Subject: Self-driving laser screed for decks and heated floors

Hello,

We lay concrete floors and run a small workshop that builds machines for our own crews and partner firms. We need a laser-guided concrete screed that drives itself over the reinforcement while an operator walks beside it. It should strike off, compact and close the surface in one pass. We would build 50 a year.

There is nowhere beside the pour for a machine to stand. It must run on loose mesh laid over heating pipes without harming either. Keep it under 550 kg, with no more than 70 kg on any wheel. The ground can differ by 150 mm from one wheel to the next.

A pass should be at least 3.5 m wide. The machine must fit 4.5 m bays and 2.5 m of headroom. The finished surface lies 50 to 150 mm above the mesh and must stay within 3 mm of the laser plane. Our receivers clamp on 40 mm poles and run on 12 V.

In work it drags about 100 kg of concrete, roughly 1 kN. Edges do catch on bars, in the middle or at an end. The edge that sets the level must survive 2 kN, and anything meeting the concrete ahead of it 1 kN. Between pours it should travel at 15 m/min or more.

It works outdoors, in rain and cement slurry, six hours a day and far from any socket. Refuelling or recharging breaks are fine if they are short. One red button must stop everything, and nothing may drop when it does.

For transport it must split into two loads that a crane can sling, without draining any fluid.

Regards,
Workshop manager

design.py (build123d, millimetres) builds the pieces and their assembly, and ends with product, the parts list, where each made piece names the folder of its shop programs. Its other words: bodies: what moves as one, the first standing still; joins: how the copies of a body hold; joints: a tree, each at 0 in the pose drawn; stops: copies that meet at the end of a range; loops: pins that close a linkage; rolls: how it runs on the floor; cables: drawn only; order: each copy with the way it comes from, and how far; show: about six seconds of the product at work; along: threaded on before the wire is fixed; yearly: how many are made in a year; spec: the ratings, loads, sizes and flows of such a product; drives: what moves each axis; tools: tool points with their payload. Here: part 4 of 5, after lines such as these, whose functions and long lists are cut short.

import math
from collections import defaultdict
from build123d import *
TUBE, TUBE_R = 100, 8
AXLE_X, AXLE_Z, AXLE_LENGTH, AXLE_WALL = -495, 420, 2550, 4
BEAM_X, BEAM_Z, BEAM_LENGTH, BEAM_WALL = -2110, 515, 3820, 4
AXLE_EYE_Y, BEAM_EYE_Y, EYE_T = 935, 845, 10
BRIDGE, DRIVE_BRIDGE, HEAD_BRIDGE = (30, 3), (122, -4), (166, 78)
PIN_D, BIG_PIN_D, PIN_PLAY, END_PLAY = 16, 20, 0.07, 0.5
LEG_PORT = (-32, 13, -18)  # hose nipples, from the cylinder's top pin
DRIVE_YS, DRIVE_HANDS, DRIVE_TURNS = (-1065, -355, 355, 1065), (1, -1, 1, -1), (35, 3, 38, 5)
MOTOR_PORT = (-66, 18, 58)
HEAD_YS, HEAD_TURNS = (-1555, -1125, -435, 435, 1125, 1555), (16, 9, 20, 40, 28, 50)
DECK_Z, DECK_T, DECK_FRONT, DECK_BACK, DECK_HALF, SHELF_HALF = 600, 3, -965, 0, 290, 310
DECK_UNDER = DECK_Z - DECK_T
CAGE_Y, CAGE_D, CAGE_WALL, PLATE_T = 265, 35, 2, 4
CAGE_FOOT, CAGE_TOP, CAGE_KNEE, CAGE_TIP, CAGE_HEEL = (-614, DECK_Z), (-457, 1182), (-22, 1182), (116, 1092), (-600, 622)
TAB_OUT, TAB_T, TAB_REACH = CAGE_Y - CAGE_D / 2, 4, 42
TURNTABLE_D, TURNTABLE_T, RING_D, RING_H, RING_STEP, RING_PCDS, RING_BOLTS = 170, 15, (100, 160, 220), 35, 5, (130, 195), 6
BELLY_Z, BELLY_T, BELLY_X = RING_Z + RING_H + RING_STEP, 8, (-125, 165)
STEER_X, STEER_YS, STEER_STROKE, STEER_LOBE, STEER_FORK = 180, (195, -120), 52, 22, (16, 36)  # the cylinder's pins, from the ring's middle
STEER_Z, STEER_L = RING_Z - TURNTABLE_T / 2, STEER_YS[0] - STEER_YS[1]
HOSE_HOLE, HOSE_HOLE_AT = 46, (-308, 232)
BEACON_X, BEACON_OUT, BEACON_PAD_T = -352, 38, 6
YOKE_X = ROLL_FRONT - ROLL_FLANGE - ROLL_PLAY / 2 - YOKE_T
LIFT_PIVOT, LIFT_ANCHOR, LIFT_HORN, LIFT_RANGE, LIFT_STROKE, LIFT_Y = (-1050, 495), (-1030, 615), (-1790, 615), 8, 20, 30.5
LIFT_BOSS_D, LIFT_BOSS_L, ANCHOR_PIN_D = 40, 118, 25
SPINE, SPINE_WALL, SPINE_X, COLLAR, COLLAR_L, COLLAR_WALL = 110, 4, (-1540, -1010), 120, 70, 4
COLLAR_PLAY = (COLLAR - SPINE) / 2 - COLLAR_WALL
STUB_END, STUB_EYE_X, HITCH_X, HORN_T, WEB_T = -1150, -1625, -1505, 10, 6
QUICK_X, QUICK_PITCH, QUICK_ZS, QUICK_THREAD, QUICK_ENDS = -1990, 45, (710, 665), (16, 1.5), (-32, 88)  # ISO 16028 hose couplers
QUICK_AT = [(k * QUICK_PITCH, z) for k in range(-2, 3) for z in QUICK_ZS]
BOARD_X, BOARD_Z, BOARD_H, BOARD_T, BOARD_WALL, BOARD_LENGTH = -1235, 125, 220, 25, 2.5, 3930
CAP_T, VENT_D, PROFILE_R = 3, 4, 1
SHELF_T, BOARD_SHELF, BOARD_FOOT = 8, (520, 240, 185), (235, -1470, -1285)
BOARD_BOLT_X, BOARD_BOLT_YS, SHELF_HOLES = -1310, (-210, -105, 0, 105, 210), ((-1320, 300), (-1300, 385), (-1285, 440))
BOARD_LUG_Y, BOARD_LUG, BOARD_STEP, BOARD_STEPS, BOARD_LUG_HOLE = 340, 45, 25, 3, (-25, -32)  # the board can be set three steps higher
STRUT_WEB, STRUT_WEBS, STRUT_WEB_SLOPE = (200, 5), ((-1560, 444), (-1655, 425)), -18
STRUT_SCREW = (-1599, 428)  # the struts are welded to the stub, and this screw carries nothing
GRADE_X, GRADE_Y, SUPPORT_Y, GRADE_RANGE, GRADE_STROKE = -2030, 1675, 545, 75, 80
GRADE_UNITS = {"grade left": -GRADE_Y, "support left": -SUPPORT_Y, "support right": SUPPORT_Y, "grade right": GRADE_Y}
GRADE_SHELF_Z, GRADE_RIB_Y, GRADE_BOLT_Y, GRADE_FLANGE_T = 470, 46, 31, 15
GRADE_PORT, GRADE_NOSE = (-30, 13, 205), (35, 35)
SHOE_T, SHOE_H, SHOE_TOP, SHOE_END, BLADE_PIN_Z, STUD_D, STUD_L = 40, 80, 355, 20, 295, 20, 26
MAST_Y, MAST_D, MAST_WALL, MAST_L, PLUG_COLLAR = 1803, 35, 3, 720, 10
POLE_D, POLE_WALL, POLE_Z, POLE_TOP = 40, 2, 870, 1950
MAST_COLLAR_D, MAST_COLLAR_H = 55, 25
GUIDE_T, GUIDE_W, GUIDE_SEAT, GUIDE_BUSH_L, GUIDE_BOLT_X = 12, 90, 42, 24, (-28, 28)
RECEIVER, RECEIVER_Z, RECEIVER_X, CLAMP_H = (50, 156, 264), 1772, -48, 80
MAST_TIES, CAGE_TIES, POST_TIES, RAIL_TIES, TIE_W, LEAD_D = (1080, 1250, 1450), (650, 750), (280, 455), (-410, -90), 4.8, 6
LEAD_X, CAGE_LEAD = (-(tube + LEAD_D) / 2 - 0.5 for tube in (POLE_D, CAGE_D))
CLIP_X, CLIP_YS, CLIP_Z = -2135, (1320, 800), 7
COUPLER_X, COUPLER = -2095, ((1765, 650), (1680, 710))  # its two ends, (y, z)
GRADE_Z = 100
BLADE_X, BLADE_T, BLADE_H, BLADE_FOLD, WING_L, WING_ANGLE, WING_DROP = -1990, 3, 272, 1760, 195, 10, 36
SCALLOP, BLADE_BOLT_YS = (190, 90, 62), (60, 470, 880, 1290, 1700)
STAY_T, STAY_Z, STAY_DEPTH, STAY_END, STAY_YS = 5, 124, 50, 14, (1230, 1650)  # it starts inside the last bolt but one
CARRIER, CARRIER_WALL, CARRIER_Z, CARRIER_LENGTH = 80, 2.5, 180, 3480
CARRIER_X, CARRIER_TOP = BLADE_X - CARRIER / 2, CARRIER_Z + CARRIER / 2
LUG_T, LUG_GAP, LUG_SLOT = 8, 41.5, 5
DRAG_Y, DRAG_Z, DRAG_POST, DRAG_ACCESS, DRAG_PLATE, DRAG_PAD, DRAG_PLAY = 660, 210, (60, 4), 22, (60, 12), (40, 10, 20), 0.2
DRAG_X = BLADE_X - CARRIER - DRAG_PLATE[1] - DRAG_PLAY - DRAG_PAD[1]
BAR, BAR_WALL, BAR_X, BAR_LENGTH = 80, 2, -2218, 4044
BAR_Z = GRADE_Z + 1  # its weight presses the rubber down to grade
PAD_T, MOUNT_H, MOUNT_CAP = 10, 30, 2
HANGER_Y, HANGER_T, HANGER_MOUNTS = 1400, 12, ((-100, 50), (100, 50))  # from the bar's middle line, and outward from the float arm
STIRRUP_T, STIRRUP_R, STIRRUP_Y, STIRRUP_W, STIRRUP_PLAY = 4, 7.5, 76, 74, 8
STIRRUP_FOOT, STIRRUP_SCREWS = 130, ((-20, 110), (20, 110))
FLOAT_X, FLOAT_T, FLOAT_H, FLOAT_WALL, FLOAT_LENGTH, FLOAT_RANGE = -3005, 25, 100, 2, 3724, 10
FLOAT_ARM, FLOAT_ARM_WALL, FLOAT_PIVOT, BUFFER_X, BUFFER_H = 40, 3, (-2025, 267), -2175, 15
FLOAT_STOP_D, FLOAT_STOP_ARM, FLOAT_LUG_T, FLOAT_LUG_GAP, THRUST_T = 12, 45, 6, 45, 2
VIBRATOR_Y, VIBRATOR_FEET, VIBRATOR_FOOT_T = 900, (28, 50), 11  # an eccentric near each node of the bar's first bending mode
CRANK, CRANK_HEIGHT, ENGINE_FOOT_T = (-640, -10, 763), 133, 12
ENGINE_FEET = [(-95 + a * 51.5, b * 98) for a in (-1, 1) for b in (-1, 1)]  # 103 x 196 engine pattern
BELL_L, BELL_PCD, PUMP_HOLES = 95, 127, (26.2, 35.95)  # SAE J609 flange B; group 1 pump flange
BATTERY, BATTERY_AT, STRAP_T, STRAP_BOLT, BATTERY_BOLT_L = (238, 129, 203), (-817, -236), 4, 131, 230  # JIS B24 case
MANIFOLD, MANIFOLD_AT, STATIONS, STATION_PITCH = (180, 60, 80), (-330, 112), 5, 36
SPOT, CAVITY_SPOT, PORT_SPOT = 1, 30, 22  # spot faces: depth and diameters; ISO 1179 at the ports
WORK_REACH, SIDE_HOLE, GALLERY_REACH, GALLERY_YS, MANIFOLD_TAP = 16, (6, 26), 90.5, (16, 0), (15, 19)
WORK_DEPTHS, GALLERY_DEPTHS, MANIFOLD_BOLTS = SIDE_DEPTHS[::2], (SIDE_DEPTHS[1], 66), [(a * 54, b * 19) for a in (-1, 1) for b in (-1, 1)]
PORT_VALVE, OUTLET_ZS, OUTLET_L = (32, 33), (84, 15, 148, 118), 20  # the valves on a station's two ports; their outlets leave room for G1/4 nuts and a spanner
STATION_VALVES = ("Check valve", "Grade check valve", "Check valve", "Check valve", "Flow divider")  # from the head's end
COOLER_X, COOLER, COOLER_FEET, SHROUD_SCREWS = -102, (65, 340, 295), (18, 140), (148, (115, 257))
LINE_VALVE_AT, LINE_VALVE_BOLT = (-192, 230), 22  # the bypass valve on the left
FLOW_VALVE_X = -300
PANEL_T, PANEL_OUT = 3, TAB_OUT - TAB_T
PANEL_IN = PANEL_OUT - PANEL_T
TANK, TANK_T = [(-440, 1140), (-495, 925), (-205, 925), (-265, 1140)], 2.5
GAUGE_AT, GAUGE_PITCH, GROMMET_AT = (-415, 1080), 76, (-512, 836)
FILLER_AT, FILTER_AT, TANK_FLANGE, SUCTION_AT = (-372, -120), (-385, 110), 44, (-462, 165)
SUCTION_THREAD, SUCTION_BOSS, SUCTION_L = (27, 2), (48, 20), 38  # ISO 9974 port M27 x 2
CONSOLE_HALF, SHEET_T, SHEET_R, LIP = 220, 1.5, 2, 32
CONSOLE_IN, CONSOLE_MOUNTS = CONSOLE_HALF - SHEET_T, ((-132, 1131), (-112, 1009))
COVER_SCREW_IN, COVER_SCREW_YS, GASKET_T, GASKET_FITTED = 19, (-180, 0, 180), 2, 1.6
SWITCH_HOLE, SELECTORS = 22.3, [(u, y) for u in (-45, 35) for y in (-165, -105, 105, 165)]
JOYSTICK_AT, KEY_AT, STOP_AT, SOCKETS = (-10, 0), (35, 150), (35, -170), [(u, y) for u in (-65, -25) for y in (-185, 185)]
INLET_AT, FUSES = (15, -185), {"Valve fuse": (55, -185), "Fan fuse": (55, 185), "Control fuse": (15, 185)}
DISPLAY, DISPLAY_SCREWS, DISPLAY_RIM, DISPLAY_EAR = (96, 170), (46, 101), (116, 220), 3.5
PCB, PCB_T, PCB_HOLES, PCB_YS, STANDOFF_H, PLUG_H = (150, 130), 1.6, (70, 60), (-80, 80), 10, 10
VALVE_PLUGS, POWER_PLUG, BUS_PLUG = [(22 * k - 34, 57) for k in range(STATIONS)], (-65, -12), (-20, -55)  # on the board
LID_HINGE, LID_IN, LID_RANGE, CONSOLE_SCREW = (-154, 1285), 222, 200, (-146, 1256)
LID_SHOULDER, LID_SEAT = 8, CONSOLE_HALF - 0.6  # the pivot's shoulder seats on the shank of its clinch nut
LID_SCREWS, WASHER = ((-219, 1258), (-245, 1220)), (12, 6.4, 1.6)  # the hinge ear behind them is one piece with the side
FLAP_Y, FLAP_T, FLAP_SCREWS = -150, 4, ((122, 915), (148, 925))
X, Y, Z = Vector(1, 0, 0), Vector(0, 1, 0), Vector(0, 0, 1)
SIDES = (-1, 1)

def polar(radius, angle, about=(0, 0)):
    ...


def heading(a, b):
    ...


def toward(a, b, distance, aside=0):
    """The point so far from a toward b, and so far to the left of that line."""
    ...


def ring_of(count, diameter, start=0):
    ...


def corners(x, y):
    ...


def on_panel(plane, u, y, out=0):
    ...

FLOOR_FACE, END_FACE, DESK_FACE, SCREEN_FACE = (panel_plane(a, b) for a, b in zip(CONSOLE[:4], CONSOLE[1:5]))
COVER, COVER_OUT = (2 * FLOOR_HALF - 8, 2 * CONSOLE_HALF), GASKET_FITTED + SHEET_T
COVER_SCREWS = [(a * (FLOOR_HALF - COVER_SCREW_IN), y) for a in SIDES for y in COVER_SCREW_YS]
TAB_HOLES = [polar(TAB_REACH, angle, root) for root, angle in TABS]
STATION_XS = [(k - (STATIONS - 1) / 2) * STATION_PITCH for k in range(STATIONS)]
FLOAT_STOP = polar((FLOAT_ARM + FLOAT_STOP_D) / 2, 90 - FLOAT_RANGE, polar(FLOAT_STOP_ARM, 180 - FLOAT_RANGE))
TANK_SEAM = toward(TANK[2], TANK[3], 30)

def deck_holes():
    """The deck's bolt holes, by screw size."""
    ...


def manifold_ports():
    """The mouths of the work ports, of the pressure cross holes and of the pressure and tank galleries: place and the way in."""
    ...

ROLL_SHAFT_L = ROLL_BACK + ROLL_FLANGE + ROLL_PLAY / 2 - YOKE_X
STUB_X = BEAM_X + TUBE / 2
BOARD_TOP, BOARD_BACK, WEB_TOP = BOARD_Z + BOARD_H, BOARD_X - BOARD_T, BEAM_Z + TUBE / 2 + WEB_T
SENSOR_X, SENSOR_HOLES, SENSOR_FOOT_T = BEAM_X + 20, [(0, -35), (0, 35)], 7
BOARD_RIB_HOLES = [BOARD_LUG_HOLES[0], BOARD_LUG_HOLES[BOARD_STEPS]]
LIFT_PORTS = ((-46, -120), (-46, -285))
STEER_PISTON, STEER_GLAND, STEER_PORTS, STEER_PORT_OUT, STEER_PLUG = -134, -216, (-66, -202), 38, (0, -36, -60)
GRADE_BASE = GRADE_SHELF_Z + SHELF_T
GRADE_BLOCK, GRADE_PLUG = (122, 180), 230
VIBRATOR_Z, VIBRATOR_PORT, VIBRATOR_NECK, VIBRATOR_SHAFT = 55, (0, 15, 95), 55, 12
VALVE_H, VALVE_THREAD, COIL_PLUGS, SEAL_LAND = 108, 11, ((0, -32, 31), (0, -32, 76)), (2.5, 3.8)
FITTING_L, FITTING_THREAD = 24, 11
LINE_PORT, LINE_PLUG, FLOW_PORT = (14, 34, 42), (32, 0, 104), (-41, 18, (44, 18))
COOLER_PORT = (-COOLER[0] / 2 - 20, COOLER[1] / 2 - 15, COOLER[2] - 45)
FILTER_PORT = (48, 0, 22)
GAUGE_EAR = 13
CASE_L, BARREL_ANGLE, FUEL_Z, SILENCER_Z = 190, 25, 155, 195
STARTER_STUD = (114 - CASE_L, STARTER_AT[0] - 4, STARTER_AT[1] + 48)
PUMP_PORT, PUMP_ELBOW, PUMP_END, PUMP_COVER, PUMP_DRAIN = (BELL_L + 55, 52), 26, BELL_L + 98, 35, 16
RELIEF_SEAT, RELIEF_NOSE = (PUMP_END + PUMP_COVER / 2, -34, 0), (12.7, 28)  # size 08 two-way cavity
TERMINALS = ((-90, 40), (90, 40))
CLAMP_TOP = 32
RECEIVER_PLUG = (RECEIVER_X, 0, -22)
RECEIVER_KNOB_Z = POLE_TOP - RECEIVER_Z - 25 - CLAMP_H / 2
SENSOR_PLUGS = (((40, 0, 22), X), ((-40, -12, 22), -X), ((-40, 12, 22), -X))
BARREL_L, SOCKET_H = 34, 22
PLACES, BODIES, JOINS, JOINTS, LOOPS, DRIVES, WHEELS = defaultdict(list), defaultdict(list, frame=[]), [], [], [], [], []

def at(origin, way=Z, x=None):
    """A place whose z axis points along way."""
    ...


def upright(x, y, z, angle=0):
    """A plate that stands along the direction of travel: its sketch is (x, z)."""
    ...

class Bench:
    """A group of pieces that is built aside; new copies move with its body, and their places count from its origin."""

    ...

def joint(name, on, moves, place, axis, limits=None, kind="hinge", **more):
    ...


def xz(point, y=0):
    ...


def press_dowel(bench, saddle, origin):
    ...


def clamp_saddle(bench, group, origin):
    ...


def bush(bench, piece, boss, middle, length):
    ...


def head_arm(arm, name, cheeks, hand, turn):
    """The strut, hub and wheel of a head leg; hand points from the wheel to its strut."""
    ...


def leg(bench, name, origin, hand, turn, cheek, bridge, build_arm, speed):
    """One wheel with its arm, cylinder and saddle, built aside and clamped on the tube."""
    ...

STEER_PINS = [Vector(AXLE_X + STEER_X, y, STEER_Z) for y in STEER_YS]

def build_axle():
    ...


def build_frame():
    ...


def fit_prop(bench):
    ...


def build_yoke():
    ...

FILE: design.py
def build_engine():
    engine = Bench("engine and pump", "frame", Pos(CRANK))
    shaft = engine.copies("Crankshaft", Pos(), body="crank")
    case = [engine.copies(piece, Pos())[0] for piece in ("Engine block", "Engine cowl", "Fuel tank", "Silencer", "Air cleaner", "Starter motor")]
    engine.put(case + shaft + engine.copies("Fuel cap", Pos(-125, -20, FUEL_Z + 156)))
    engine.bobbins("Engine", [(x, y, -CRANK_HEIGHT) for x, y in ENGINE_FEET], -Z)
    for a in SIDES:
        engine.screw("Lock nut M10", [(x, y, ENGINE_FOOT_T - CRANK_HEIGHT) for x, y in ENGINE_FEET if y * a > 0], Z, 20)
    coupling = engine.fit("Jaw coupling", Pos(), way=X, body="crank", join="press", to=shaft)  # both halves sit on keys, with set screws
    engine.fit("Bell housing", Pos(), way=X)
    engine.screw("Flange screw, thread lock", [(10, y, z) for y, z in ring_of(4, BELL_PCD, 45)], X)
    pump = engine.put(engine.copies("Gear pump", Pos()) + engine.copies("Pump shaft", Pos(), body="crank"), X)
    JOINS.append([pump[1], *coupling, "press"])
    engine.screw("Hub screw, thread lock", [(BELL_L + 12, y, z) for y, z in corners(*PUMP_HOLES)], X)
    engine.screw("Main relief valve", [RELIEF_SEAT], -Y, 40)
    joint("engine", "frame", "crank", CRANK, X)
    return engine


def manifold_place(side):
    """The work ports look outward."""
    return Pos(MANIFOLD_AT[0], side * MANIFOLD_AT[1], DECK_Z) * Rot(0, 0, 90 + 90 * side)


def build_manifold(side):
    """The station furthest from the head drives the wheels; the other four hold cylinders."""
    valves = Bench(f"{'left' if side < 0 else 'right'} valve block", "frame", manifold_place(side))
    valves.fit("Manifold", Pos())
    xs, face, out = [-side * x for x in STATION_XS], -MANIFOLD[1] / 2, Y * side
    valves.fit("Port plug", *[at(Vector(mouth) - Y * SPOT, Y) for mouth, inward in manifold_ports() if inward == -Y], way=-out, travel=20)
    for cartridge, stations, turn in (("Cartridge valve", xs[:-1], 0), ("Wheel valve", xs[-1:], -90 * side)):
        valves.fit(cartridge, *[Pos(x, 0, MANIFOLD[2] - SPOT) * Rot(0, 0, turn) for x in stations], travel=80)
    for valve, x in zip(STATION_VALVES, xs):
        valves.fit(valve, Pos(x, face, 0), way=out, travel=30)
    valves.fit("Banjo bolt", *[at(Vector(mouth) - Y * PORT_VALVE[1], -Y) for mouth, inward in manifold_ports() if inward == Y], way=out, travel=60)
    for way in (X, -X):
        valves.fit("Hose fitting", *[at(Vector(mouth) + way * SPOT, -way) for mouth, inward in manifold_ports() if inward == way], way=way * side, travel=30)
    return valves


def build_tank():
    tank = Bench("oil tank", "frame")
    shell = tank.fit("Tank shell", Pos())
    tank.weld("Suction boss", at((*SUCTION_AT, TANK[1][1]), -Z), to=shell, way=-Z)
    shell = shell + tank.weld("Tank front", Pos(xz(TANK_SEAM)) * Rot(0, -heading(*TANK[2:]), 0), to=shell, way=xz(polar(1, heading(*TANK[2:]))), travel=250)
    top, roof = Bench("tank top", "frame"), TANK[0][1]
    lid = top.fit("Tank top", Pos(0, 0, roof))
    flanges = [(x, y + a * TANK_FLANGE) for x, y in (FILLER_AT, FILTER_AT) for a in SIDES]
    top.clinch([(x, y, roof) for x, y in flanges], -Z, lid)
    tank.take(top, Z, 100)
    JOINS.extend([*lid, wall, "weld"] for wall in shell)
    gauge = [(GAUGE_AT[0], GAUGE_AT[1] + a * GAUGE_PITCH / 2) for a in SIDES]
    for a, name in zip(SIDES, ("left", "right")):
        side = Bench(f"{name} side panel", "frame")
        panel = side.fit(f"Side panel {name}", upright(0, a * (PANEL_IN + PANEL_T / 2), 0))
        if a < 0:
            side.weld("Gauge pad", upright(*xz(GAUGE_AT, PAD_T - PANEL_IN)), to=panel, way=Y)
        side.clinch([xz(p, a * PANEL_IN) for p in TAB_HOLES], -Y * a, panel)
        tank.take(side, Y * a, 100)
        JOINS.extend([*panel, other, "weld"] for other in shell + lid)
    tank.screw("Suction fitting", [(*SUCTION_AT, TANK[1][1] - SUCTION_BOSS[1])], -Z, 30)
    tank.fit("Tank gasket", *[Pos(*place, roof + TANK_T) for place in (FILLER_AT, FILTER_AT)])
    seat = roof + TANK_T + GASKET_FITTED
    tank.fit("Filler cap", Pos(*FILLER_AT, seat))
    tank.fit("Return filter", Pos(*FILTER_AT, seat), travel=200)
    tank.screw("Long panel screw, nylon patch", [(x, y, seat + 5) for x, y in flanges], Z, 60)
    return tank, gauge


def build_console():
    console, shell = Bench("console", "frame"), Bench("console shell", "frame")
    inside = lambda plane, places: [on_panel(plane, u, y, -SHEET_T) for u, y in places]
    top = shell.fit("Console top", Pos())
    shell.clinch(inside(SCREEN_FACE, corners(*DISPLAY_SCREWS)), -SCREEN_FACE.z_dir, top)
    shell.clinch(inside(FLOOR_FACE, [p for p in COVER_SCREWS if p[0] > 0]), -FLOOR_FACE.z_dir, top)
    front = shell.weld("Console front", Pos(), to=top, way=-X)
    shell.clinch(inside(FLOOR_FACE, [p for p in COVER_SCREWS if p[0] < 0]), -FLOOR_FACE.z_dir, front)
    for a in SIDES:
        side = Bench(f"console's {'left' if a < 0 else 'right'} side", "frame")
        plate = side.fit("Console side", upright(0, a * (CONSOLE_HALF - SHEET_T / 2), 0))
        side.clinch([xz(p, a * CONSOLE_IN) for p in (LID_HINGE, CONSOLE_SCREW, *CONSOLE_MOUNTS)], -Y * a, plate)
        shell.take(side, Y * a, 100)
        JOINS.extend([*plate, other, "weld"] for other in top + front)
    lug = shell.weld("Flap lug", upright(0, FLAP_Y, 0), to=top, way=END_FACE.z_dir)
    shell.clinch([xz(p, FLAP_Y + SHEET_T / 2) for p in FLAP_SCREWS], Y, lug)
    console.take(shell)

    def mount(bench, piece, plane, places, out=0):
        for name, seat in (("Panel seal", out), (piece, out + GASKET_FITTED)):
            bench.fit(name, *[at(on_panel(plane, u, y, seat), plane.z_dir, plane.x_dir) for u, y in places], way=plane.z_dir, travel=60)
        bench.fit("Ring nut", *[at(on_panel(plane, u, y, out - SHEET_T), -plane.z_dir, Y) for u, y in places],
                  **({"path": [list(plane.z_dir * -110), list(FLOOR_FACE.z_dir * 200)]} if plane == END_FACE else {"way": -plane.z_dir, "travel": 40}))

    mount(console, "Selector switch", DESK_FACE, SELECTORS)
    mount(console, "Joystick", DESK_FACE, [JOYSTICK_AT])
    mount(console, "Key switch", END_FACE, [KEY_AT])
    mount(console, "Stop button", END_FACE, [STOP_AT])
    console.fit("Display gasket", Location(SCREEN_FACE), way=SCREEN_FACE.z_dir)
    console.fit("Display controller", Location(SCREEN_FACE.offset(GASKET_FITTED)), way=SCREEN_FACE.z_dir)
    panel_screws = lambda plane, places, out: console.fit("Panel screw, nylon patch", *[at(on_panel(plane, u, y, out), plane.z_dir, Y) for u, y in places], way=plane.z_dir, travel=40)
    panel_screws(SCREEN_FACE, corners(*DISPLAY_SCREWS), GASKET_FITTED + DISPLAY_EAR)
    cover, up = Bench("console cover", "frame"), -FLOOR_FACE.z_dir
    over = lambda u, y, height: at(on_panel(FLOOR_FACE, u, y, COVER_OUT - height), up, FLOOR_FACE.x_dir)
    sheet = cover.fit("Console cover", over(0, 0, 0))
    posts = [(u, centre + y) for centre in PCB_YS for u, y in corners(*PCB_HOLES)]
    cover.fit("Standoff", *[over(u, y, 0) for u, y in posts], way=-up, travel=20, join="press", to=sheet)
    mount(cover, "Harness socket", FLOOR_FACE, SOCKETS, COVER_OUT)
    for piece, place in {"Power socket": INLET_AT, **FUSES}.items():
        mount(cover, piece, FLOOR_FACE, [place], COVER_OUT)
    cover.fit("Driver board", *[over(0, y, STANDOFF_H) for y in PCB_YS], way=up, travel=60)
    cover.fit("Board screw, thread lock", *[over(u, y, STANDOFF_H + PCB_T) for u, y in posts], way=up, travel=30)
    console.fit("Cover gasket", Location(FLOOR_FACE), way=-up)
    console.take(cover, -up, 100)
    panel_screws(FLOOR_FACE, COVER_SCREWS, COVER_OUT)
    console.fit("Splash flap", upright(0, FLAP_Y - (SHEET_T + FLAP_T) / 2, 0), way=END_FACE.z_dir)
    console.screw("Panel screw, nylon patch", [xz(p, FLAP_Y - SHEET_T / 2 - FLAP_T) for p in FLAP_SCREWS], -Y, 40)
    for a in SIDES:
        console.screw("Panel screw, nylon patch", [xz(CONSOLE_SCREW, a * CONSOLE_HALF)], Y * a, 30)
    lid = Bench("lid", "lid")
    skin = lid.fit("Lid skin", Pos())
    for a, name in zip(SIDES, ("left", "right")):
        side = Bench(f"lid's {name} side", "lid")
        plate = side.fit(f"Lid side {name}", Pos())
        side.clinch([xz(p, a * LID_IN) for p in LID_SCREWS], -Y * a, plate)
        lid.take(side, Y * a, 150)
        JOINS.append([*plate, *skin, "weld"])
        lid.screw("Washer", [xz(p, a * (LID_IN + SHEET_T)) for p in LID_SCREWS], Y * a, 20)
        lid.screw("Panel screw, nylon patch", [xz(p, a * (LID_IN + SHEET_T + WASHER[2])) for p in LID_SCREWS], Y * a, 30)
    console.take(lid, -X, 200)
    for a in SIDES:
        console.fit("Lid washer", at(xz(LID_HINGE, a * CONSOLE_HALF), Y * a), way=X, travel=80)
        console.screw("Lid spring", [xz(LID_HINGE, a * (LID_IN + SHEET_T))], Y * a, 30)
        console.screw("Lid pivot", [xz(LID_HINGE, a * LID_SEAT)], Y * a, 30)
    joint("lid", "frame", "lid", xz(LID_HINGE), Y, (0, LID_RANGE), holds_by=["Lid washer-1", "Lid side left-1"])
    return console


def build_arm():
    arm = Bench("central arm", "head")
    tube = arm.fit("Central arm", Pos(SPINE_X[0], 0, BEAM_Z))
    arm.weld("Arm collar", Pos(SPINE_X[0], 0, BEAM_Z - COLLAR_PLAY), to=tube, way=-X)
    bush(arm, "Lift bush", arm.weld("Lift boss", at(xz(LIFT_PIVOT), Y), to=tube, way=Y), xz(LIFT_PIVOT), LIFT_BOSS_L)
    joint("head lift", "yoke", "head", xz(LIFT_PIVOT), Y, (-LIFT_RANGE, LIFT_RANGE))
    return arm


def grade_unit(head, y, name):
    """A cylinder on its saddle, with the shoe that carries the blade."""
    origin = Vector(BEAM_X, y, BEAM_Z)
    unit = Bench(f"{name} unit", "head")
    saddle = unit.fit("Saddle", Pos(origin))
    shelf = unit.weld("Grade shelf", Pos(GRADE_X, y, GRADE_SHELF_Z), to=saddle, way=X)
    unit.weld("Grade rib", *[upright(BEAM_X, y + a * GRADE_RIB_Y, BEAM_Z) for a in SIDES], to=saddle + shelf, way=X)
    press_dowel(unit, saddle, origin)
    place = Pos(GRADE_X, y, GRADE_BASE)
    cylinder = unit.copies("Grade cylinder", place) + unit.copies("Grade rod", place, body=name)
    unit.put(cylinder + unit.copies("Grade port block", place), Z, 300)
    unit.screw("Cylinder screw, thread lock", [(GRADE_X, y + a * GRADE_BOLT_Y, GRADE_SHELF_Z) for a in SIDES], -Z)
    outer = abs(y) == GRADE_Y
    unit.fit("Mast shoe" if outer else "Support shoe", Pos(GRADE_X, y, SHOE_TOP) * Rot(0, 0, 180 * (y < 0)), way=-Z, travel=60, body=name)
    clamp_saddle(head, unit, origin)
    joint(name, "head", name, (GRADE_X, y, BLADE_PIN_Z), Z, (-GRADE_RANGE, GRADE_RANGE) if outer else (-GRADE_STROKE, GRADE_STROKE), "slide")
    if outer:
        DRIVES.append({"joint": name, "by": cylinder, "rated": 3000, "peak": 6000, "speed": 40})  # with the inner cylinder that is teed to it
    if y == -GRADE_Y:
        joint("blade tilt", name, "blade", (GRADE_X, y, BLADE_PIN_Z), X)
    else:
        LOOPS.append({"between": ["blade", name], "type": "slot", "at": [GRADE_X, y, BLADE_PIN_Z], "axis": list(X), "along": list(Y)})


def build_mast(head, side, name):
    y, grip = side * MAST_Y, TUBE + 2 * GUIDE_T
    for a in SIDES:
        guide = Bench(f"{name} {'lower' if a < 0 else 'upper'} guide", "head")
        plate = guide.fit("Mast guide", Pos(GRADE_X, y, BEAM_Z + a * (TUBE + GUIDE_T) / 2))
        guide.screw("Mast bush", [(GRADE_X, y, BEAM_Z + a * grip / 2)], Z * a, 30, join="snap", to=plate)
        head.take(guide, Y * side, 200)
    head.screw("Guide bolt", [(BEAM_X + x, y, BEAM_Z + grip / 2) for x in GUIDE_BOLT_X], Z, 160)
    mast = Bench(f"{name} mast", name, Pos(GRADE_X, y, 0))
    tube = mast.fit("Mast", Pos(0, 0, SHOE_TOP + PLUG_COLLAR))
    mast.weld("Mast plug", Pos(0, 0, SHOE_TOP), to=tube, way=-Z, travel=50)
    head.take(mast, Z, 300)
    head.screw("Lock nut M10", [(BEAM_X + x, y, BEAM_Z - grip / 2) for x in GUIDE_BOLT_X], -Z, 40)  # the guides line up on the mast before they are tightened
    pole = Bench(f"{name} pole", name, mast.origin)
    upper = pole.fit("Receiver pole", Pos(0, 0, POLE_Z))
    pole.fit("Mast collar", Pos(0, 0, POLE_Z), way=-Z, travel=50, join="glue", to=upper)
    depth, width, height = RECEIVER
    windows = [Pos(RECEIVER_X + x, v, RECEIVER_Z + 12) for x, v in corners(depth / 2 - 4, width / 2 - 20)]
    pole.put(pole.copies("Receiver", Pos(0, 0, RECEIVER_Z)) + pole.copies("Receiver window", *windows), Z, 250)
    pole.screw("Clamp knob", [(POLE_D / 2, 0, RECEIVER_Z + RECEIVER_KNOB_Z)], X, 30)
    pole.fit("Pole cap", Pos(0, 0, POLE_TOP), travel=30, join="press", to=upper)
    pole.fit("Pole tie", *[Pos(0, 0, z) for z in MAST_TIES], join="tie", to=upper, in_place="tied")
    head.take(pole, Z, 300)
    head.screw("Clamp knob", [(GRADE_X + MAST_D / 2, y, POLE_Z - MAST_COLLAR_H / 2)], X, 30, body=name)
    low, high = (Vector(COUPLER_X, side * v, z) for v, z in COUPLER)
    head.fit("Lead coupler", at(low, high - low), body=f"{name} coupler")
    joint(f"{name} coupler", "head", f"{name} coupler", low, (high - low).normalized(), slack=True)  # it hangs in its lead


def capped(bench, piece, cap, x, z, length):
    tube = bench.fit(piece, Pos(x, 0, z))
    for a in SIDES:
        bench.weld(cap, upright(x, a * (length + CAP_T) / 2, z), to=tube, way=Y * a)
    return tube


def build_blade_beam():
    carrier, bar = Bench("blade beam", "blade"), Bench("vibrating bar", "blade")
    beam = carrier.fit("Blade beam", Pos(CARRIER_X, 0, CARRIER_Z))
    carrier.weld("Crush sleeve", *[at((BLADE_X, a * y, CARRIER_Z), -X) for a in SIDES for y in BLADE_BOLT_YS], to=beam, way=X, travel=100)
    for y in GRADE_UNITS.values():
        pad = carrier.weld("Lug pad", Pos(CARRIER_X, y, CARRIER_TOP), to=beam)
        carrier.weld("Blade lug" if y == -GRADE_Y else "Slotted lug", *[at((GRADE_X + a * (LUG_GAP + LUG_T) / 2, y, BLADE_PIN_Z), X) for a in SIDES], to=pad)
    carrier.weld("Drag plate", *[at((BLADE_X - CARRIER, a * DRAG_Y, DRAG_Z), -X) for a in SIDES], to=beam, way=-X)
    top = BAR_Z + BAR
    for side, y in zip(SIDES, (-HANGER_Y, HANGER_Y)):
        hanger = carrier.weld("Bar hanger", at((BAR_X, y, CARRIER_TOP + HANGER_T / 2), Z * side), to=beam)
        lugs = carrier.weld("Float lug", *[upright(*xz(FLOAT_PIVOT, y + a * (FLOAT_LUG_GAP + FLOAT_LUG_T) / 2)) for a in SIDES], to=hanger)
        carrier.weld("Float stop", at(xz(FLOAT_PIVOT, y) + xz(FLOAT_STOP), Y), to=lugs, way=Y, travel=70)
    carrier.screw("Float buffer", [(BUFFER_X, a * HANGER_Y, CARRIER_TOP + HANGER_T) for a in SIDES], Z, 30)
    tube = capped(bar, "Vibrating bar", "Bar cap", BAR_X, BAR_Z + BAR / 2, BAR_LENGTH)
    outward = lambda z: [at((BAR_X, a * HANGER_Y, z), Z, X * a) for a in SIDES]
    both_ends = lambda places, z: [(BAR_X + x, a * (HANGER_Y + y), z) for a in SIDES for x, y in places]
    bar.weld("Mount pad", *outward(top), to=tube)
    stations = (-VIBRATOR_Y, 0, VIBRATOR_Y)
    bar.weld("Vibrator pad", *[Pos(BAR_X, y, top) for y in stations], to=tube)
    place = Pos(BAR_X, 0, top + PAD_T)
    vibrator, ends = bar.copies("Vibrator motor", place) + bar.copies("Vibrator rotor", place, body="vibrator rotor"), [place * Rot(0, 0, turn) for turn in (180, 0)]
    bar.put(vibrator + bar.copies("Shaft casing", *[end * at((0, VIBRATOR_NECK, VIBRATOR_Z), Y) for end in ends]) + bar.copies("Vibrator", *[end * Pos(0, VIBRATOR_Y, 0) for end in ends]))
    bar.screw("Flange screw, thread lock", [(BAR_X + x, middle + y, top + PAD_T + VIBRATOR_FOOT_T) for middle in stations for x, y in corners(*VIBRATOR_FEET)], Z)
    carrier.bobbins("Bar", both_ends(HANGER_MOUNTS, CARRIER_TOP + HANGER_T), Z)
    carrier.screw("Lock nut M8", both_ends(HANGER_MOUNTS, CARRIER_TOP), -Z, 30)
    carrier.fit("Bar stirrup", *outward(top + PAD_T))
    carrier.screw("Lock nut M8", both_ends(HANGER_MOUNTS, CARRIER_TOP + HANGER_T + MOUNT_H + STIRRUP_T), Z, 30)
    carrier.take(bar, -Z, 200)
    carrier.screw("Deck screw, thread lock", both_ends(STIRRUP_SCREWS, top + PAD_T + STIRRUP_T), Z, 40)
    joint("vibrator", "blade", "vibrator rotor", (BAR_X, 0, top + PAD_T + VIBRATOR_Z), Y)
    DRIVES.append({"joint": "vibrator", "by": vibrator, "rated": 1.5, "peak": 2, "speed": 18000})
    trailer = Bench("float", "float")
    tube = capped(trailer, "Float", "Float cap", FLOAT_X, GRADE_Z + FLOAT_H / 2, FLOAT_LENGTH)
    for y in (-HANGER_Y, HANGER_Y):
        brackets = trailer.weld("Float bracket", *[upright(FLOAT_X, y + a * (FLOAT_ARM + WEB_T) / 2, GRADE_Z + FLOAT_H) for a in SIDES], to=tube)
        trailer.weld("Float arm", Pos(xz(FLOAT_PIVOT, y)), to=brackets)
    carrier.take(trailer, -X, 300)
    washers = [at(xz(FLOAT_PIVOT, a * (FLOAT_ARM + END_PLAY) / 2 - HANGER_Y), Y * a) for a in SIDES]
    carrier.fit("Thrust washer", *washers, way=X, travel=60)  # they locate the left arm, and the right one floats
    for a in SIDES:
        carrier.pin("Rod pin", "rod", xz(FLOAT_PIVOT, a * HANGER_Y), -Y * a)
    joint("float", "blade", "float", xz(FLOAT_PIVOT), Y, (0, FLOAT_RANGE), holds_by="load")  # it lies on its buffers until the concrete lifts it
    return carrier

def build_head():
    head = Bench("screed head", "head")
    beam = head.fit("Head beam", Pos(BEAM_X, 0, BEAM_Z))
    stub = head.weld("Head stub", Pos(STUB_X, 0, BEAM_Z), to=beam, way=X)
    for a in SIDES:
        web = head.weld("Head web", at((BEAM_X, 0, BEAM_Z + a * TUBE / 2), Z * a), to=beam + stub, way=Z * a)
    head.weld("Beam eye", *[at((BEAM_X, a * BEAM_EYE_Y, BEAM_Z + TUBE / 2), X) for a in SIDES], to=beam)
    head.weld("Beam eye", upright(STUB_EYE_X, 0, BEAM_Z + TUBE / 2), to=stub)  # the third one lets the head hang level
    head.weld("Coupler plate", at((QUICK_X - WEB_T, 0, 0), X), to=web)
    head.weld("Stub ramp", *[Pos(STUB_END, 0, BEAM_Z) * Rot(90 * k, 0, 0) for k in range(4)], to=stub, way=X, travel=50)
    head.weld("Drag post", *[Pos(DRAG_X, a * DRAG_Y, DRAG_Z) for a in SIDES], to=beam, way=-Z)
    struts = []
    for a in SIDES:
        head.weld("Lift horn", upright(0, a * (TUBE + HORN_T) / 2, 0), to=stub, way=Y * a)
        struts += head.weld("Board strut", upright(0, a * (TUBE + HORN_T) / 2, 0), to=stub, way=Y * a)
    for start in STRUT_WEBS:
        head.weld("Strut web", Pos(xz(start)) * Rot(0, -STRUT_WEB_SLOPE, 0), to=struts, way=-Z)
    head.weld("Board foot", Pos(0, 0, BOARD_TOP), to=struts, way=-Z)
    deck = WEB_TOP + PAD_T
    head.weld("Sensor pad", Pos(SENSOR_X, 0, WEB_TOP), to=web)
    head.bolt("Drag pad", 8, [(DRAG_X, a * DRAG_Y, DRAG_Z) for a in SIDES], X, DRAG_POST[1], 40)
    for a in SIDES:
        head.screw("Strut screw, thread lock", [xz(STRUT_SCREW, a * (TUBE / 2 + HORN_T))], Y * a, 30)
    head.screw("Quick coupler", [(QUICK_X, y, z) for y, z in QUICK_AT], X, 50)
    head.screw("Coupler nut, thread lock", [(QUICK_X - WEB_T, y, z) for y, z in QUICK_AT], -X, 40)
    head.fit("Lead clip", *[Pos(CLIP_X, a * y, BEAM_Z + TUBE / 2) for a in SIDES for y in CLIP_YS], join="glue", to=beam)
    head.fit("Tilt sensor", Pos(SENSOR_X, 0, deck))
    head.screw("Long panel screw, nylon patch", [(SENSOR_X + x, y, deck + SENSOR_FOOT_T) for x, y in SENSOR_HOLES], Z, 50)
    for name, y in GRADE_UNITS.items():
        grade_unit(head, y, name)
    for k, (y, turn) in enumerate(zip(HEAD_YS, HEAD_TURNS), 1):
        leg(head, f"head {k}", Vector(BEAM_X, y, BEAM_Z), 1 if y < 0 else -1, turn, "Head arm cheek", HEAD_BRIDGE, head_arm, 3)
    for side, name in zip(SIDES, ("grade left", "grade right")):
        build_mast(head, side, name)
    head.take(build_blade_beam(), -Z, 400)
    for name, y in GRADE_UNITS.items():
        head.pin("Blade pin", "blade", (GRADE_X, y, BLADE_PIN_Z), X, body=name)
    edge = Bench("blade", "blade", Pos(BLADE_X, 0, GRADE_Z))
    left = edge.fit("Blade left", Pos())
    right = edge.weld("Blade right", Pos(), to=left, way=Y)
    for a, half in zip(SIDES, (left, right)):
        edge.weld("Wing stay", at((0, 0, STAY_Z + STAY_T / 2 - GRADE_Z), Z * a), to=half, way=-X)
    head.take(edge, -Z, 400)
    bolts = [side * y for side in SIDES for y in BLADE_BOLT_YS]
    head.screw("Blade bolt", [(BLADE_X + BLADE_T, y, CARRIER_Z) for y in bolts], X, 110, body="blade")
    head.screw("Lock nut M8", [(BLADE_X - CARRIER, y, CARRIER_Z) for y in bolts], -X, 30, body="blade")
    board, hanger, lugs = Bench("tall board", "head"), Bench("board shelf", "head"), (-BOARD_LUG_Y, BOARD_LUG_Y)
    shelf = hanger.fit("Board shelf", Pos(0, 0, BOARD_TOP - SHELF_T))
    hanger.weld("Board rib", *[upright(BOARD_BACK, y - (SHELF_T + WEB_T) / 2, BOARD_TOP) for y in lugs], to=shelf, way=-Z)
    head.take(hanger, -Z, 400)
    head.bolt("Plate bolt", 10, [(BOARD_BOLT_X, y, BOARD_TOP + SHELF_T) for y in BOARD_BOLT_YS], Z, 2 * SHELF_T, 50)
    tube = capped(board, "Tall board", "Board cap", BOARD_X - BOARD_T / 2, BOARD_Z + BOARD_H / 2, BOARD_LENGTH)
    board.weld("Board lug", *[upright(BOARD_BACK, y, BOARD_TOP) for y in lugs], to=tube, way=-X)
    head.take(board, X, 100)
    head.bolt("Plate bolt", 10, [(BOARD_BACK + x, y + SHELF_T / 2, BOARD_TOP + z) for y in lugs for x, z in BOARD_RIB_HOLES], Y, SHELF_T + WEB_T, 50)
    return head


def build_machine():
    machine, unit = Bench("machine", "frame"), Bench("power unit", "frame")
    unit.take(build_frame())
    fit_prop(unit)
    unit.take(build_yoke(), -X, 300)
    end = Vector(YOKE_X + ROLL_SHAFT_L, 0, BEAM_Z)
    unit.fit("Roll retainer", at(end, X), way=-Z, body="yoke")
    unit.screw("Retainer bolt, thread lock", [end + X * 8], X, 45, body="yoke")
    under = [(x, y, DECK_UNDER) for x, y in deck_holes()[8][2:]]
    for side in SIDES:
        unit.take(build_manifold(side), Z, 700)
    unit.fit("Relief valve", at((*LINE_VALVE_AT, DECK_Z), Z, -X), way=Y)
    unit.fit("Flow valve", Pos(FLOW_VALVE_X, 0, DECK_Z))
    place = Pos(LINE_VALVE_AT[0], -LINE_VALVE_AT[1], DECK_Z)
    bypass = unit.put(unit.copies("Bypass valve", place) + unit.copies("Bypass lever", place, body="bypass lever"), -Y)
    joint("bypass valve", "frame", "bypass lever", place.position, Z, (0, 90), holds_by=bypass)
    cooler = [unit.copies(piece, Pos(COOLER_X, 0, DECK_Z))[0] for piece in ("Cooler core", "Cooler shroud")]
    face = COOLER_X + COOLER[0] / 2 + 62
    cooler += unit.copies("Shroud screw", *[at((face, a * SHROUD_SCREWS[0], DECK_Z + z), X) for a in SIDES for z in SHROUD_SCREWS[1]])
    unit.put(cooler + unit.copies("Cooler fan", at((face, 0, DECK_Z + COOLER[2] / 2 + 4), X)), X, 300)
    unit.screw("Deck screw, thread lock", under, -Z, 30)
    machine.take(build_axle())
    machine.take(unit, Z, 400)
    machine.screw("Flange screw, thread lock", [(AXLE_X + x, y, BELLY_Z + BELLY_T) for x, y in ring_of(RING_BOLTS, RING_PCDS[1], 30)], Z)
    place = at(STEER_PINS[0], Y, X)
    cylinder = machine.put(machine.copies("Steer cylinder", place, body="steer barrel") + machine.copies("Steer rod", place, body="steer rod"), X, 80)
    for middle, body in zip(STEER_PINS, ("steer barrel", "steer rod")):
        machine.pin("Steer pin", "steer", middle, Z, body=body)
    joint("steer cylinder", "frame", "steer barrel", STEER_PINS[0], Z)
    joint("steer stroke", "steer barrel", "steer rod", STEER_PINS[0], -Y, (-STEER_STROKE, STEER_STROKE), "slide")
    LOOPS.append({"between": ["steer rod", "axle"], "at": list(STEER_PINS[1]), "axis": list(Z)})
    DRIVES.append({"joint": "steer", "by": cylinder, "rated": 1000, "peak": 1250, "speed": 5})  # pulling on its shortest lever, at 105 and 130 bar
    tank, gauge = build_tank()
    machine.take(tank, Z, 700)
    machine.take(build_console(), Z, 600)
    for a in SIDES:
        machine.screw("Panel screw, nylon patch", [xz(p, a * TAB_OUT) for p in TAB_HOLES], Y * a, 60)
        machine.fit("Console spacer", *[at(xz(p, a * CONSOLE_HALF), Y * a) for p in CONSOLE_MOUNTS], way=X, travel=400)
        machine.screw("Console screw, thread lock", [xz(p, a * y) for p, y in zip(CONSOLE_MOUNTS, (TAB_OUT, PANEL_OUT))], Y * a, 60)
        machine.screw("Blind grommet", [xz(GROMMET_AT, a * PANEL_OUT)], Y * a, 60, join="snap", to=[f"Side panel {'left' if a < 0 else 'right'}-1"])
    under_head = PANEL_OUT + GASKET_FITTED + GAUGE_EAR
    machine.screw("Gauge seal", [xz(p, -PANEL_OUT) for p in gauge], -Y, 60)
    machine.fit("Level gauge", upright(*xz(GAUGE_AT, -PANEL_OUT - GASKET_FITTED)), way=-Y)
    machine.screw("Gauge seal", [xz(p, -under_head) for p in gauge], -Y, 60)
    machine.screw("Gauge bolt", [xz(p, -under_head - GASKET_FITTED) for p in gauge], -Y, 60)
    seat = Pos(BEACON_X, CAGE_Y + BEACON_OUT, CAGE_TOP[1] + CAGE_D / 2 + BEACON_PAD_T)
    machine.put(machine.copies("Beacon base", seat) + machine.copies("Beacon", seat))
    machine.screw("Lock nut M10", [seat.position - Z * BEACON_PAD_T], -Z, 40)
    slope = heading(CAGE_HEEL, CAGE_TIP)
    ties = [at(xz(toward(CAGE_HEEL, CAGE_TIP, s), -CAGE_Y), xz(polar(1, slope)), xz(polar(1, slope + 90))) for s in CAGE_TIES]
    machine.fit("Cage tie", *ties, join="tie", to=["Cage diagonal-1"], in_place="tied")
    machine.fit("Cage tie", *[at((x, -CAGE_Y, CAGE_TOP[1]), X, Z) for x in RAIL_TIES], join="tie", to=["Cage rail-1"], in_place="tied")
    slope = heading(CAGE_FOOT, CAGE_TOP)
    ties = [at(xz(toward(CAGE_FOOT, CAGE_TOP, s), -CAGE_Y), xz(polar(1, slope)), xz(polar(1, slope - 90))) for s in POST_TIES]
    machine.fit("Cage tie", *ties, join="tie", to=["Cage post-1"], in_place="tied")
    machine.take(build_engine(), path=[[0, 0, 50], [-80, 0, 0], [0, 0, 70], [-420, 0, 0]])
    machine.screw("Lock nut M10", [(x, y, DECK_UNDER) for x, y in deck_holes()[10]], -Z, 30)
    top = DECK_Z + BATTERY[2]
    battery = machine.fit("Battery", Pos(*BATTERY_AT, DECK_Z), path=[[0, 0, 8], [0, -200, 0]])
    machine.fit("Battery strap", Pos(*BATTERY_AT, top))
    machine.bolt("Battery bolt", 8, [(x, y, top + STRAP_T) for x, y in deck_holes()[8][:2]], Z, top + STRAP_T - DECK_UNDER, BATTERY_BOLT_L + 20)
    for piece, (x, y) in zip(("Earth clamp", "Terminal fuse"), TERMINALS):
        machine.fit(piece, Pos(BATTERY_AT[0] + x, BATTERY_AT[1] + y, top), travel=30, join="clamp", to=battery)
    machine.take(build_arm(), -X, 200)
    machine.pin("Lift pin", "lift", xz(LIFT_PIVOT), -Y, body="yoke")
    machine.take(build_head(), -X, 600)
    machine.pin("Hitch pin", "hitch", (HITCH_X, 0, BEAM_Z), -Y, body="head")
    for a in SIDES:
        place = at(xz(LIFT_ANCHOR, a * LIFT_Y), X, -Z)
        cylinder = machine.put(machine.copies("Lift cylinder", place, body="lift barrels") + machine.copies("Lift rod", place, body="lift rods"))
    machine.pin("Anchor pin", "anchor", xz(LIFT_ANCHOR), -Y, body="yoke")
    machine.pin("Hitch pin", "hitch", xz(LIFT_HORN), -Y, body="head")
    joint("lift cylinders", "yoke", "lift barrels", xz(LIFT_ANCHOR), Y)
    joint("lift stroke", "lift barrels", "lift rods", xz(LIFT_ANCHOR), -X, (-LIFT_STROKE, LIFT_STROKE), "slide")
    LOOPS.append({"between": ["lift rods", "head"], "at": list(xz(LIFT_HORN)), "axis": list(Y)})
    DRIVES.append({"joint": "head lift", "by": cylinder, "rated": 3300, "peak": 4100, "speed": 3})  # both cylinders pulling, at 105 and 130 bar
    return machine.steps


ORDER = build_machine()


def parents_first(joints, body="frame"):
    return [found for j in joints if j["on"] == body for found in (j, *parents_first(joints, j["moves"]))]


# ---- Hoses and leads
BODY_OF = {name: body for body, names in BODIES.items() for name in names}
CABLES = []


def outlet(piece, number, point, way):
    """Where a hose or lead leaves a copy: its body, the place and the way out."""
    place = PLACES[piece][number - 1]
    start = (place * Pos(point)).position
    return BODY_OF[f"{piece}-{number}"], start, (place * Pos(Vector(point) + way)).position - start


def run(d, start, *via, finish="black rubber"):
    """A hose or lead from one outlet to another, through (body, place) or (body, place, direction)."""
    *via, end = via
    points = [start[1], *[Vector(stop[1]) for stop in via], end[1]]
    ways = [Vector(stop[2]) if len(stop) > 2 else (b - a).normalized() + (c - b).normalized() for stop, a, b, c in zip(via, points, points[1:], points[2:])]
    through = [[stop[0], [round(c, 1) for c in point], [round(c, 3) for c in way.normalized()]] for stop, point, way in zip([start, *via, end], points, [start[2], *ways, -end[2]])]
    CABLES.append({"d": d, "finish": finish, "through": through})


def work_port(side, station, line, row=0):
    """An outlet of the check valve or flow divider on a station; stations count from the head's end."""
    x, y = MANIFOLD_AT[0] + STATION_XS[station], MANIFOLD_AT[1] + MANIFOLD[1] / 2 + PORT_VALVE[1] + OUTLET_L
    return "frame", Vector(x, side * y, DECK_Z + OUTLET_ZS[2 * row + line]), Y * side


def gallery(side, end, line):
    """Line 0 is pressure, line 1 tank."""
    return "frame", Vector(MANIFOLD_AT[0] + end * (MANIFOLD[0] / 2 - SPOT + FITTING_L), side * (MANIFOLD_AT[1] - GALLERY_YS[line]), DECK_Z + MANIFOLD[2] - GALLERY_DEPTHS[line]), X * end


def socket(side, row):
    return "frame", on_panel(FLOOR_FACE, SOCKETS[2 * row][0], side * SOCKETS[1][1], COVER_OUT + GASKET_FITTED + SOCKET_H), FLOOR_FACE.z_dir


def flow_port(side, row):
    return outlet("Flow valve", 1, (FLOW_PORT[0], side * FLOW_PORT[1], FLOW_PORT[2][row]), -X)


def nipple(piece, number, port, sign):
    return outlet(piece, number, (port[0], sign * port[1], port[2]), Z)


def to_head(side, y, z, spread):
    """The way past the engine and over the central arm, with slack for roll and lift."""
    return [("frame", (-690, side * y, z), -X), ("frame", (-930, side * y, z), -X), ("frame", (-1090, side * (y - 8), z + 140)), ("head", (-1400, side * (y - 20), 830 + spread), -X)]


def over_hitch(d, column, line, start, onward):
    """Two hoses that meet in a quick coupler; columns count from the middle one."""
    number, y, z = 2 * (column + 2) + line + 1, column * QUICK_PITCH, QUICK_ZS[line]
    back, front = (outlet("Quick coupler", number, (0, 0, end), Z * way) for end, way in zip(QUICK_ENDS, SIDES))
    run(d, *start, ("head", (-1720, 0.7 * y + math.copysign(40, y), z + 22)), front)
    run(d, back, *onward)


def side_hoses(side):
    """The two lines to each motor and cylinder of one side; the legs of a side are teed, like port to like port, and share their load."""
    drive = (1, 2) if side < 0 else (4, 3)
    head = (5, 6, 7) if side < 0 else (10, 9, 8)
    grade = (1, 2) if side < 0 else (4, 3)
    p = lambda x, y, z: (x, side * y, z)
    for line, a in enumerate(SIDES):
        motors = [outlet("Wheel motor", k, (MOTOR_PORT[0], a * hand * MOTOR_PORT[1], MOTOR_PORT[2]), -X) for k in drive for hand in [DRIVE_HANDS[k - 1]]]
        ys, z = [abs(motor[1].Y) for motor in motors], 670 - 29 * line
        run(14, work_port(side, 4, line, 1), ("frame", p(-270, 330, 747 - 28 * line)), ("frame", p(-370, 640, 722 - a * 9)), ("axle", p(-412 + 8 * a, 880, 797 - a * 8)),
            ("axle", p(-416 + 8 * a, ys[0] + 22 - 8 * a, 690), -Z), ("axle", p(-414 + 8 * a, ys[0], 470), -Z), (motors[0][0], p(-270, ys[0], 312 - 16 * a)), motors[0])
        run(14, work_port(side, 4, line), ("frame", p(-260, 280, 684 - 62 * line)), ("frame", p(-270, 400, 688 - 28 * line)), ("frame", p(-335, 570, 692 - a * 9)),
            ("axle", p(-375 + 6 * a, 640 - 8 * a, 580)), ("axle", p(-375, 520, 410 - a * 9)), (motors[1][0], p(-250, ys[1] + 4, 325 - 16 * a)), motors[1])
        legs = [nipple("Leg cylinder", k, LEG_PORT, -a * side) for k in drive]
        run(8, work_port(side, 3, line), ("frame", p(-298, 330, 684 - 40 * line)), ("axle", p(-318, 462 - 8 * a, 672 - 12 * a)), ("axle", p(-374, 432 - 8 * a, 660 - 12 * a)), legs[1])
        run(8, legs[1], ("axle", p(-435, 520, 690 + 6 * a)), ("axle", p(-440, 800, 765 + 6 * a)), ("axle", p(-400, 1010, 720 + 10 * a)), legs[0])

        def aft(station, y):
            source = work_port(side, station, line)
            return [source, ("frame", p(source[1].X - 50, 240 + 8 * station, source[1].Z + 13 * station * a), -X), *to_head(side, y, z, 12 * line)]

        legs = [nipple("Leg cylinder", k, LEG_PORT, side * a) for k in head]
        over_hitch(9, 2 * side, line, aft(0, 160), [("head", p(-2075, 150, QUICK_ZS[line] + 25)), ("head", p(-2035, 310, 807 - 12 * line), p(0.3, 1, 0)), legs[2]])
        for k, top in ((2, 872), (1, 942)):
            middle = (abs(legs[k][1].Y) + abs(legs[k - 1][1].Y)) / 2
            run(9, legs[k], ("head", p(-2001 + 8 * a, middle + 15 * a, top + 3 * a), Y * side), legs[k - 1])
        blocks = [nipple("Grade port block", k, GRADE_PORT, a) for k in grade]
        over_hitch(9, side, line, aft(1, 148), [("head", p(-2105, 120, QUICK_ZS[line] - 5)), ("head", p(-2095, 300, 712 - 12 * line)), ("head", p(-2062, 490, 765 + 10 * line), Y * side), blocks[1]])
        run(9, blocks[1], ("head", p(-2066 + 5 * a, 600, 742), Y * side), ("head", p(-2090 + 5 * a, 860, 655), Y * side), ("head", p(-2085 + 5 * a, 1180, 668)),
            ("head", p(-2064 + 5 * a, 1590, 760), Y * side), blocks[0])
        if side < 0:
            for k, b in enumerate(SIDES, 1):
                port = outlet("Lift cylinder", k, (LIFT_PORTS[line][0], 0, LIFT_PORTS[line][1]), -X)
                run(9, *aft(2, 136)[:4], ("frame", p(-1030 - 60 * line, 120, 715)), ("yoke", (port[1].X + 38, b * LIFT_Y - 18, 738)), port)
        else:
            x, y = HOSE_HOLE_AT
            port = outlet("Steer cylinder", 1, (STEER_PORT_OUT, 0, STEER_PORTS[line] + 20), Z)
            run(8, work_port(side, 2, line), *[("frame", (x - 10, y + 6, 655))] * (1 - line), ("frame", (x - 3 - 3 * line, y + 13 - 10 * line, DECK_Z - 16 * line), -Z), ("frame", (x + 18 + 22 * line, y - 6, 520)),
                *[("steer barrel", (x + 52, 130, STEER_Z))] * line, port)
            source = [flow_port(1, 0), ("frame", (-520, 50, 668)), ("frame", (-610, 122, 670))] if line == 0 else [gallery(1, -1, 1), ("frame", (-570, 128, 630))]
            port = outlet("Vibrator motor", 1, (0, a * VIBRATOR_PORT[1], VIBRATOR_PORT[2]), Z)
            over_hitch(9, 0, line, source + to_head(side, 136, z, 12 * line), [("head", (-2210, port[1].Y, 655 - 15 * line)), ("head", (-2290, port[1].Y, 480), -Z), port])


def power_hoses():
    """Tank, pump, flow valve, both manifolds, cooler and filter; what the two relief valves spill goes through the cooler, and the hand valve unloads the pump for service.
    The flow valve's outlets, the hand valve and the relief valve each go to the far manifold, which gives their DN8 hoses the length to bend."""
    cooler = lambda side: outlet("Cooler core", 1, (COOLER_PORT[0], side * COOLER_PORT[1], COOLER_PORT[2]), -X)
    valve = lambda piece, end: outlet(piece, 1, (end * LINE_PORT[0], *LINE_PORT[1:]), Y)
    run(27, outlet("Suction fitting", 1, (0, 0, SUCTION_L), Z), outlet("Gear pump", 1, (PUMP_PORT[0], PUMP_PORT[1], 0), Y))
    run(16, outlet("Gear pump", 1, (PUMP_PORT[0], -PUMP_PORT[1], -PUMP_ELBOW), -Z), flow_port(-1, 0))
    run(14, flow_port(1, 1), ("frame", (-480, 35, 612)), ("frame", (-514, -44, 634)), gallery(-1, -1, 0))
    run(14, flow_port(-1, 1), ("frame", (-482, -41, 633)), ("frame", (-516, 40, 649)), gallery(1, -1, 0))
    run(14, gallery(-1, -1, 1), ("frame", (-535, 0, 616), Y), gallery(1, -1, 1))
    run(14, gallery(1, 1, 1), ("frame", (-159, 91, 639)), ("frame", (-159, 13, 742)), ("frame", (-217, -64, 796)), ("frame", (-206, -132, 835)), cooler(-1))
    run(14, outlet("Gear pump", 1, (PUMP_END + PUMP_COVER + PUMP_DRAIN, 0, 0), X), ("frame", (-325, -50, 785)), ("frame", (-270, -135, 838)), cooler(-1))
    run(14, cooler(1), ("frame", (-208, 105, 855), (0, -1, 0.2)), ("frame", (-190, 40, 922), (0, -0.1, 1)), ("frame", (-210, 55, 1030)),
        ("frame", (-246, 92, 1142)), outlet("Return filter", 1, FILTER_PORT, X))
    run(14, gallery(1, 1, 0), ("frame", (-151, 50, 652)), ("frame", (-187, -91, 668)), valve("Bypass valve", 1))
    run(14, gallery(1, 1, 1), ("frame", (-158, 76, 617)), ("frame", (-164, -22, 625)), ("frame", (-188, -107, 635)), valve("Bypass valve", -1))
    run(14, gallery(-1, 1, 0), ("frame", (-155, -61, 662)), ("frame", (-163, 69, 683)), valve("Relief valve", -1))
    run(14, gallery(-1, 1, 1), ("frame", (-156, -76, 624)), ("frame", (-168, 32, 653)), ("frame", (-197, 99, 665)), valve("Relief valve", 1))


def leads():
    for side in SIDES:
        p = lambda x, y, z: (x, side * y, z)
        valves = [("Cartridge valve", k + (STATIONS - 1) * (side > 0)) for k in range(1, STATIONS)] + [("Wheel valve", 1 + (side > 0))]
        for valve in valves:
            for plug in COIL_PLUGS:
                coil = outlet(*valve, plug, -Y)
                near = p(coil[1].X + 36, 140, coil[1].Z + 30) if valve[0] == "Wheel valve" else p(coil[1].X + 8, 188, 790)
                run(4, socket(side, 0), ("frame", p(-135, 192, 865)), ("frame", near), coil)
        name = "grade left" if side < 0 else "grade right"
        plug = outlet("Grade cylinder", 1 if side < 0 else 4, (0, 0, GRADE_PLUG), Z)
        ties = [(name, p(GRADE_X + LEAD_X, MAST_Y, z), -Z) for z in MAST_TIES[::-1]]
        clips = [("head", p(CLIP_X, y, BEAM_Z + TUBE / 2 + CLIP_Z), -Y * side) for y in CLIP_YS]
        coupler = [outlet("Lead coupler", 1 + (side > 0), (0, 0, z), way) for z, way in ((0, -Z), (math.dist(*COUPLER), Z))]
        run(LEAD_D, outlet("Receiver", 1 + (side > 0), RECEIVER_PLUG, -Z), *ties, (name, p(-2088, MAST_Y, 830)), ("head", p(-2290, MAST_Y, 625)), ("head", p(-2300, 1755, 590)),
            ("head", p(-2160, 1800, 622)), coupler[0])
        run(LEAD_D, coupler[1], ("head", p(-2085, 1645, 775)), ("head", p(-2045, 1660, 790)), plug)
        run(LEAD_D, plug, ("head", p(-2060, 1625, 760)), ("head", p(-2135, 1490, 630)), clips[0], ("head", p(CLIP_X, 1125, 585), -Y * side), clips[1],
            ("head", p(CLIP_X, 545, 600), -Y * side), ("head", p(-2165, 60, 603), -Y * side), outlet("Tilt sensor", 1, *SENSOR_PLUGS[1 + (side > 0)]))
    run(4, socket(-1, 0), ("frame", (-135, -192, 865)), ("frame", (-190, -150, 790)), ("frame", (-215, -45, 725)), outlet("Flow valve", 1, LINE_PLUG, X))
    run(4, socket(1, 0), ("frame", (-135, 200, 865)), ("frame", (-235, 226, 790)), ("frame", (-255, 230, 735), -Z), outlet("Relief valve", 1, LINE_PLUG, X))
    x, y = HOSE_HOLE_AT
    run(5, socket(1, 1), ("frame", (-100, 212, 820)), ("frame", (-262, 208, 752)), ("frame", (x + 3, y - 8, DECK_Z), -Z), ("frame", (x, y - 22, 545)),
        outlet("Steer cylinder", 1, STEER_PLUG, Z))
    run(8, socket(1, 1), ("frame", (-100, 205, 820)), ("frame", (-300, 225, 720)), ("frame", (-500, 205, 695), -X), *to_head(1, 154, 690, 26),
        ("head", (-1700, 150, 740)), ("head", (-1880, 110, 630)), ("head", (QUICK_X, 20, WEB_TOP + 36)), outlet("Tilt sensor", 1, *SENSOR_PLUGS[0]))
    run(5, socket(1, 1), ("frame", (-95, 225, 880)), ("frame", (-140, 232, 960)), ("frame", (-240, 222, 1165)),
        ("frame", (BEACON_X + 90, CAGE_Y, 1216)), outlet("Beacon base", 1, (38, 0, 12), X))
    ties = [outlet("Cage tie", k, (CAGE_LEAD, 0, 0), -Z) for k in (2, 1)]
    run(5, socket(-1, 1), ("frame", (-45, -205, 872)), ("frame", (50, -255, 905)), ("frame", (67, -265, 1000), Z), ("frame", (49, -265, 1019), -X), *ties,
        ("frame", (-80, -260, 900)), ("frame", (-37, -240, 815)), ("frame", (40, -160, 765)), outlet("Cooler fan", 1, (-48, 0, 58), -X), finish="#c8504a rubber")
    stud = outlet("Starter motor", 1, STARTER_STUD, X)
    earth = lambda z: outlet("Engine block", 1, (-125, -84, z), -Y)
    run(8, outlet("Terminal fuse", 1, (0, 0, CLAMP_TOP), Z), ("frame", (-690, -210, 866), (1, -0.25, 0.3)), ("frame", (-625, -175, 885), (0.1, 1, 0.15)),
        ("frame", (-665, -137, 891), -X), stud, finish="#b8433a rubber")
    run(8, outlet("Earth clamp", 1, (16, 0, 22), X), ("frame", (-835, -178, 830)), ("frame", (-785, -152, 795)), earth(-15))
    inlet = outlet("Power socket", 1, (0, 0, SOCKET_H), Z)
    run(8, inlet, ("frame", (-110, -215, 850)), ("frame", (-330, -215, 850)), ("frame", (-600, -205, 830)), outlet("Terminal fuse", 1, (28, 0, 22), X), finish="#b8433a rubber")
    run(8, inlet, ("frame", (-110, -222, 842)), ("frame", (-330, -212, 836)), ("frame", (-600, -172, 775)), ("frame", (-725, -148, 712)), earth(-62))
    run(8, socket(-1, 1), ("frame", (-110, -205, 850)), ("frame", (-330, -205, 845)), ("frame", (-600, -180, 790)), ("frame", (-725, -150, 735)), earth(-40))


def console_leads():
    """Each supply lead has two cores; all returns meet on the power socket's earth pole."""
    back = lambda piece, number=1: outlet(piece, number, (0, 0, -BARREL_L), -Z)
    plug = lambda number, place: outlet("Driver board", number, (*place, PCB_T + PLUG_H), Z)
    display = lambda y: outlet("Display controller", 1, (-10, y, -26), -Z)

    def link(d, a, b, rise=35):
        run(d, a, ("frame", (a[1] + b[1]) / 2 + (a[2] + b[2]) * rise), b)

    link(6, back("Power socket"), back("Key switch"))
    for piece in FUSES:
        link(5, back("Key switch"), back(piece))
    link(5, back("Valve fuse"), back("Stop button"))
    link(4, back("Stop button"), display(-75))
    for number, side in enumerate(SIDES, 1):
        for place in VALVE_PLUGS:
            link(4, plug(number, place), back("Harness socket", number))
        link(4, back("Stop button"), plug(number, POWER_PLUG))
        link(4, display(20 * side), plug(number, BUS_PLUG), 10)
        link(4, display(50 * side), back("Harness socket", number), 10)
    link(4, back("Fan fuse"), back("Stop button"))  # the fan's feed, to the second break contact and back
    link(4, back("Fan fuse"), back("Harness socket", 3))
    link(4, back("Control fuse"), display(75), 10)
    link(4, back("Control fuse"), back("Harness socket", 4), 20)
    link(5, back("Harness socket", 4), display(60), 10)
    for piece in ("Key switch", "Stop button"):
        link(4, back(piece), back("Harness socket", 3))
    link(3, back("Joystick"), display(0))
    for number, (u, y) in enumerate(SELECTORS, 1):
        link(3, back("Selector switch", number), display(math.copysign(40, y)))
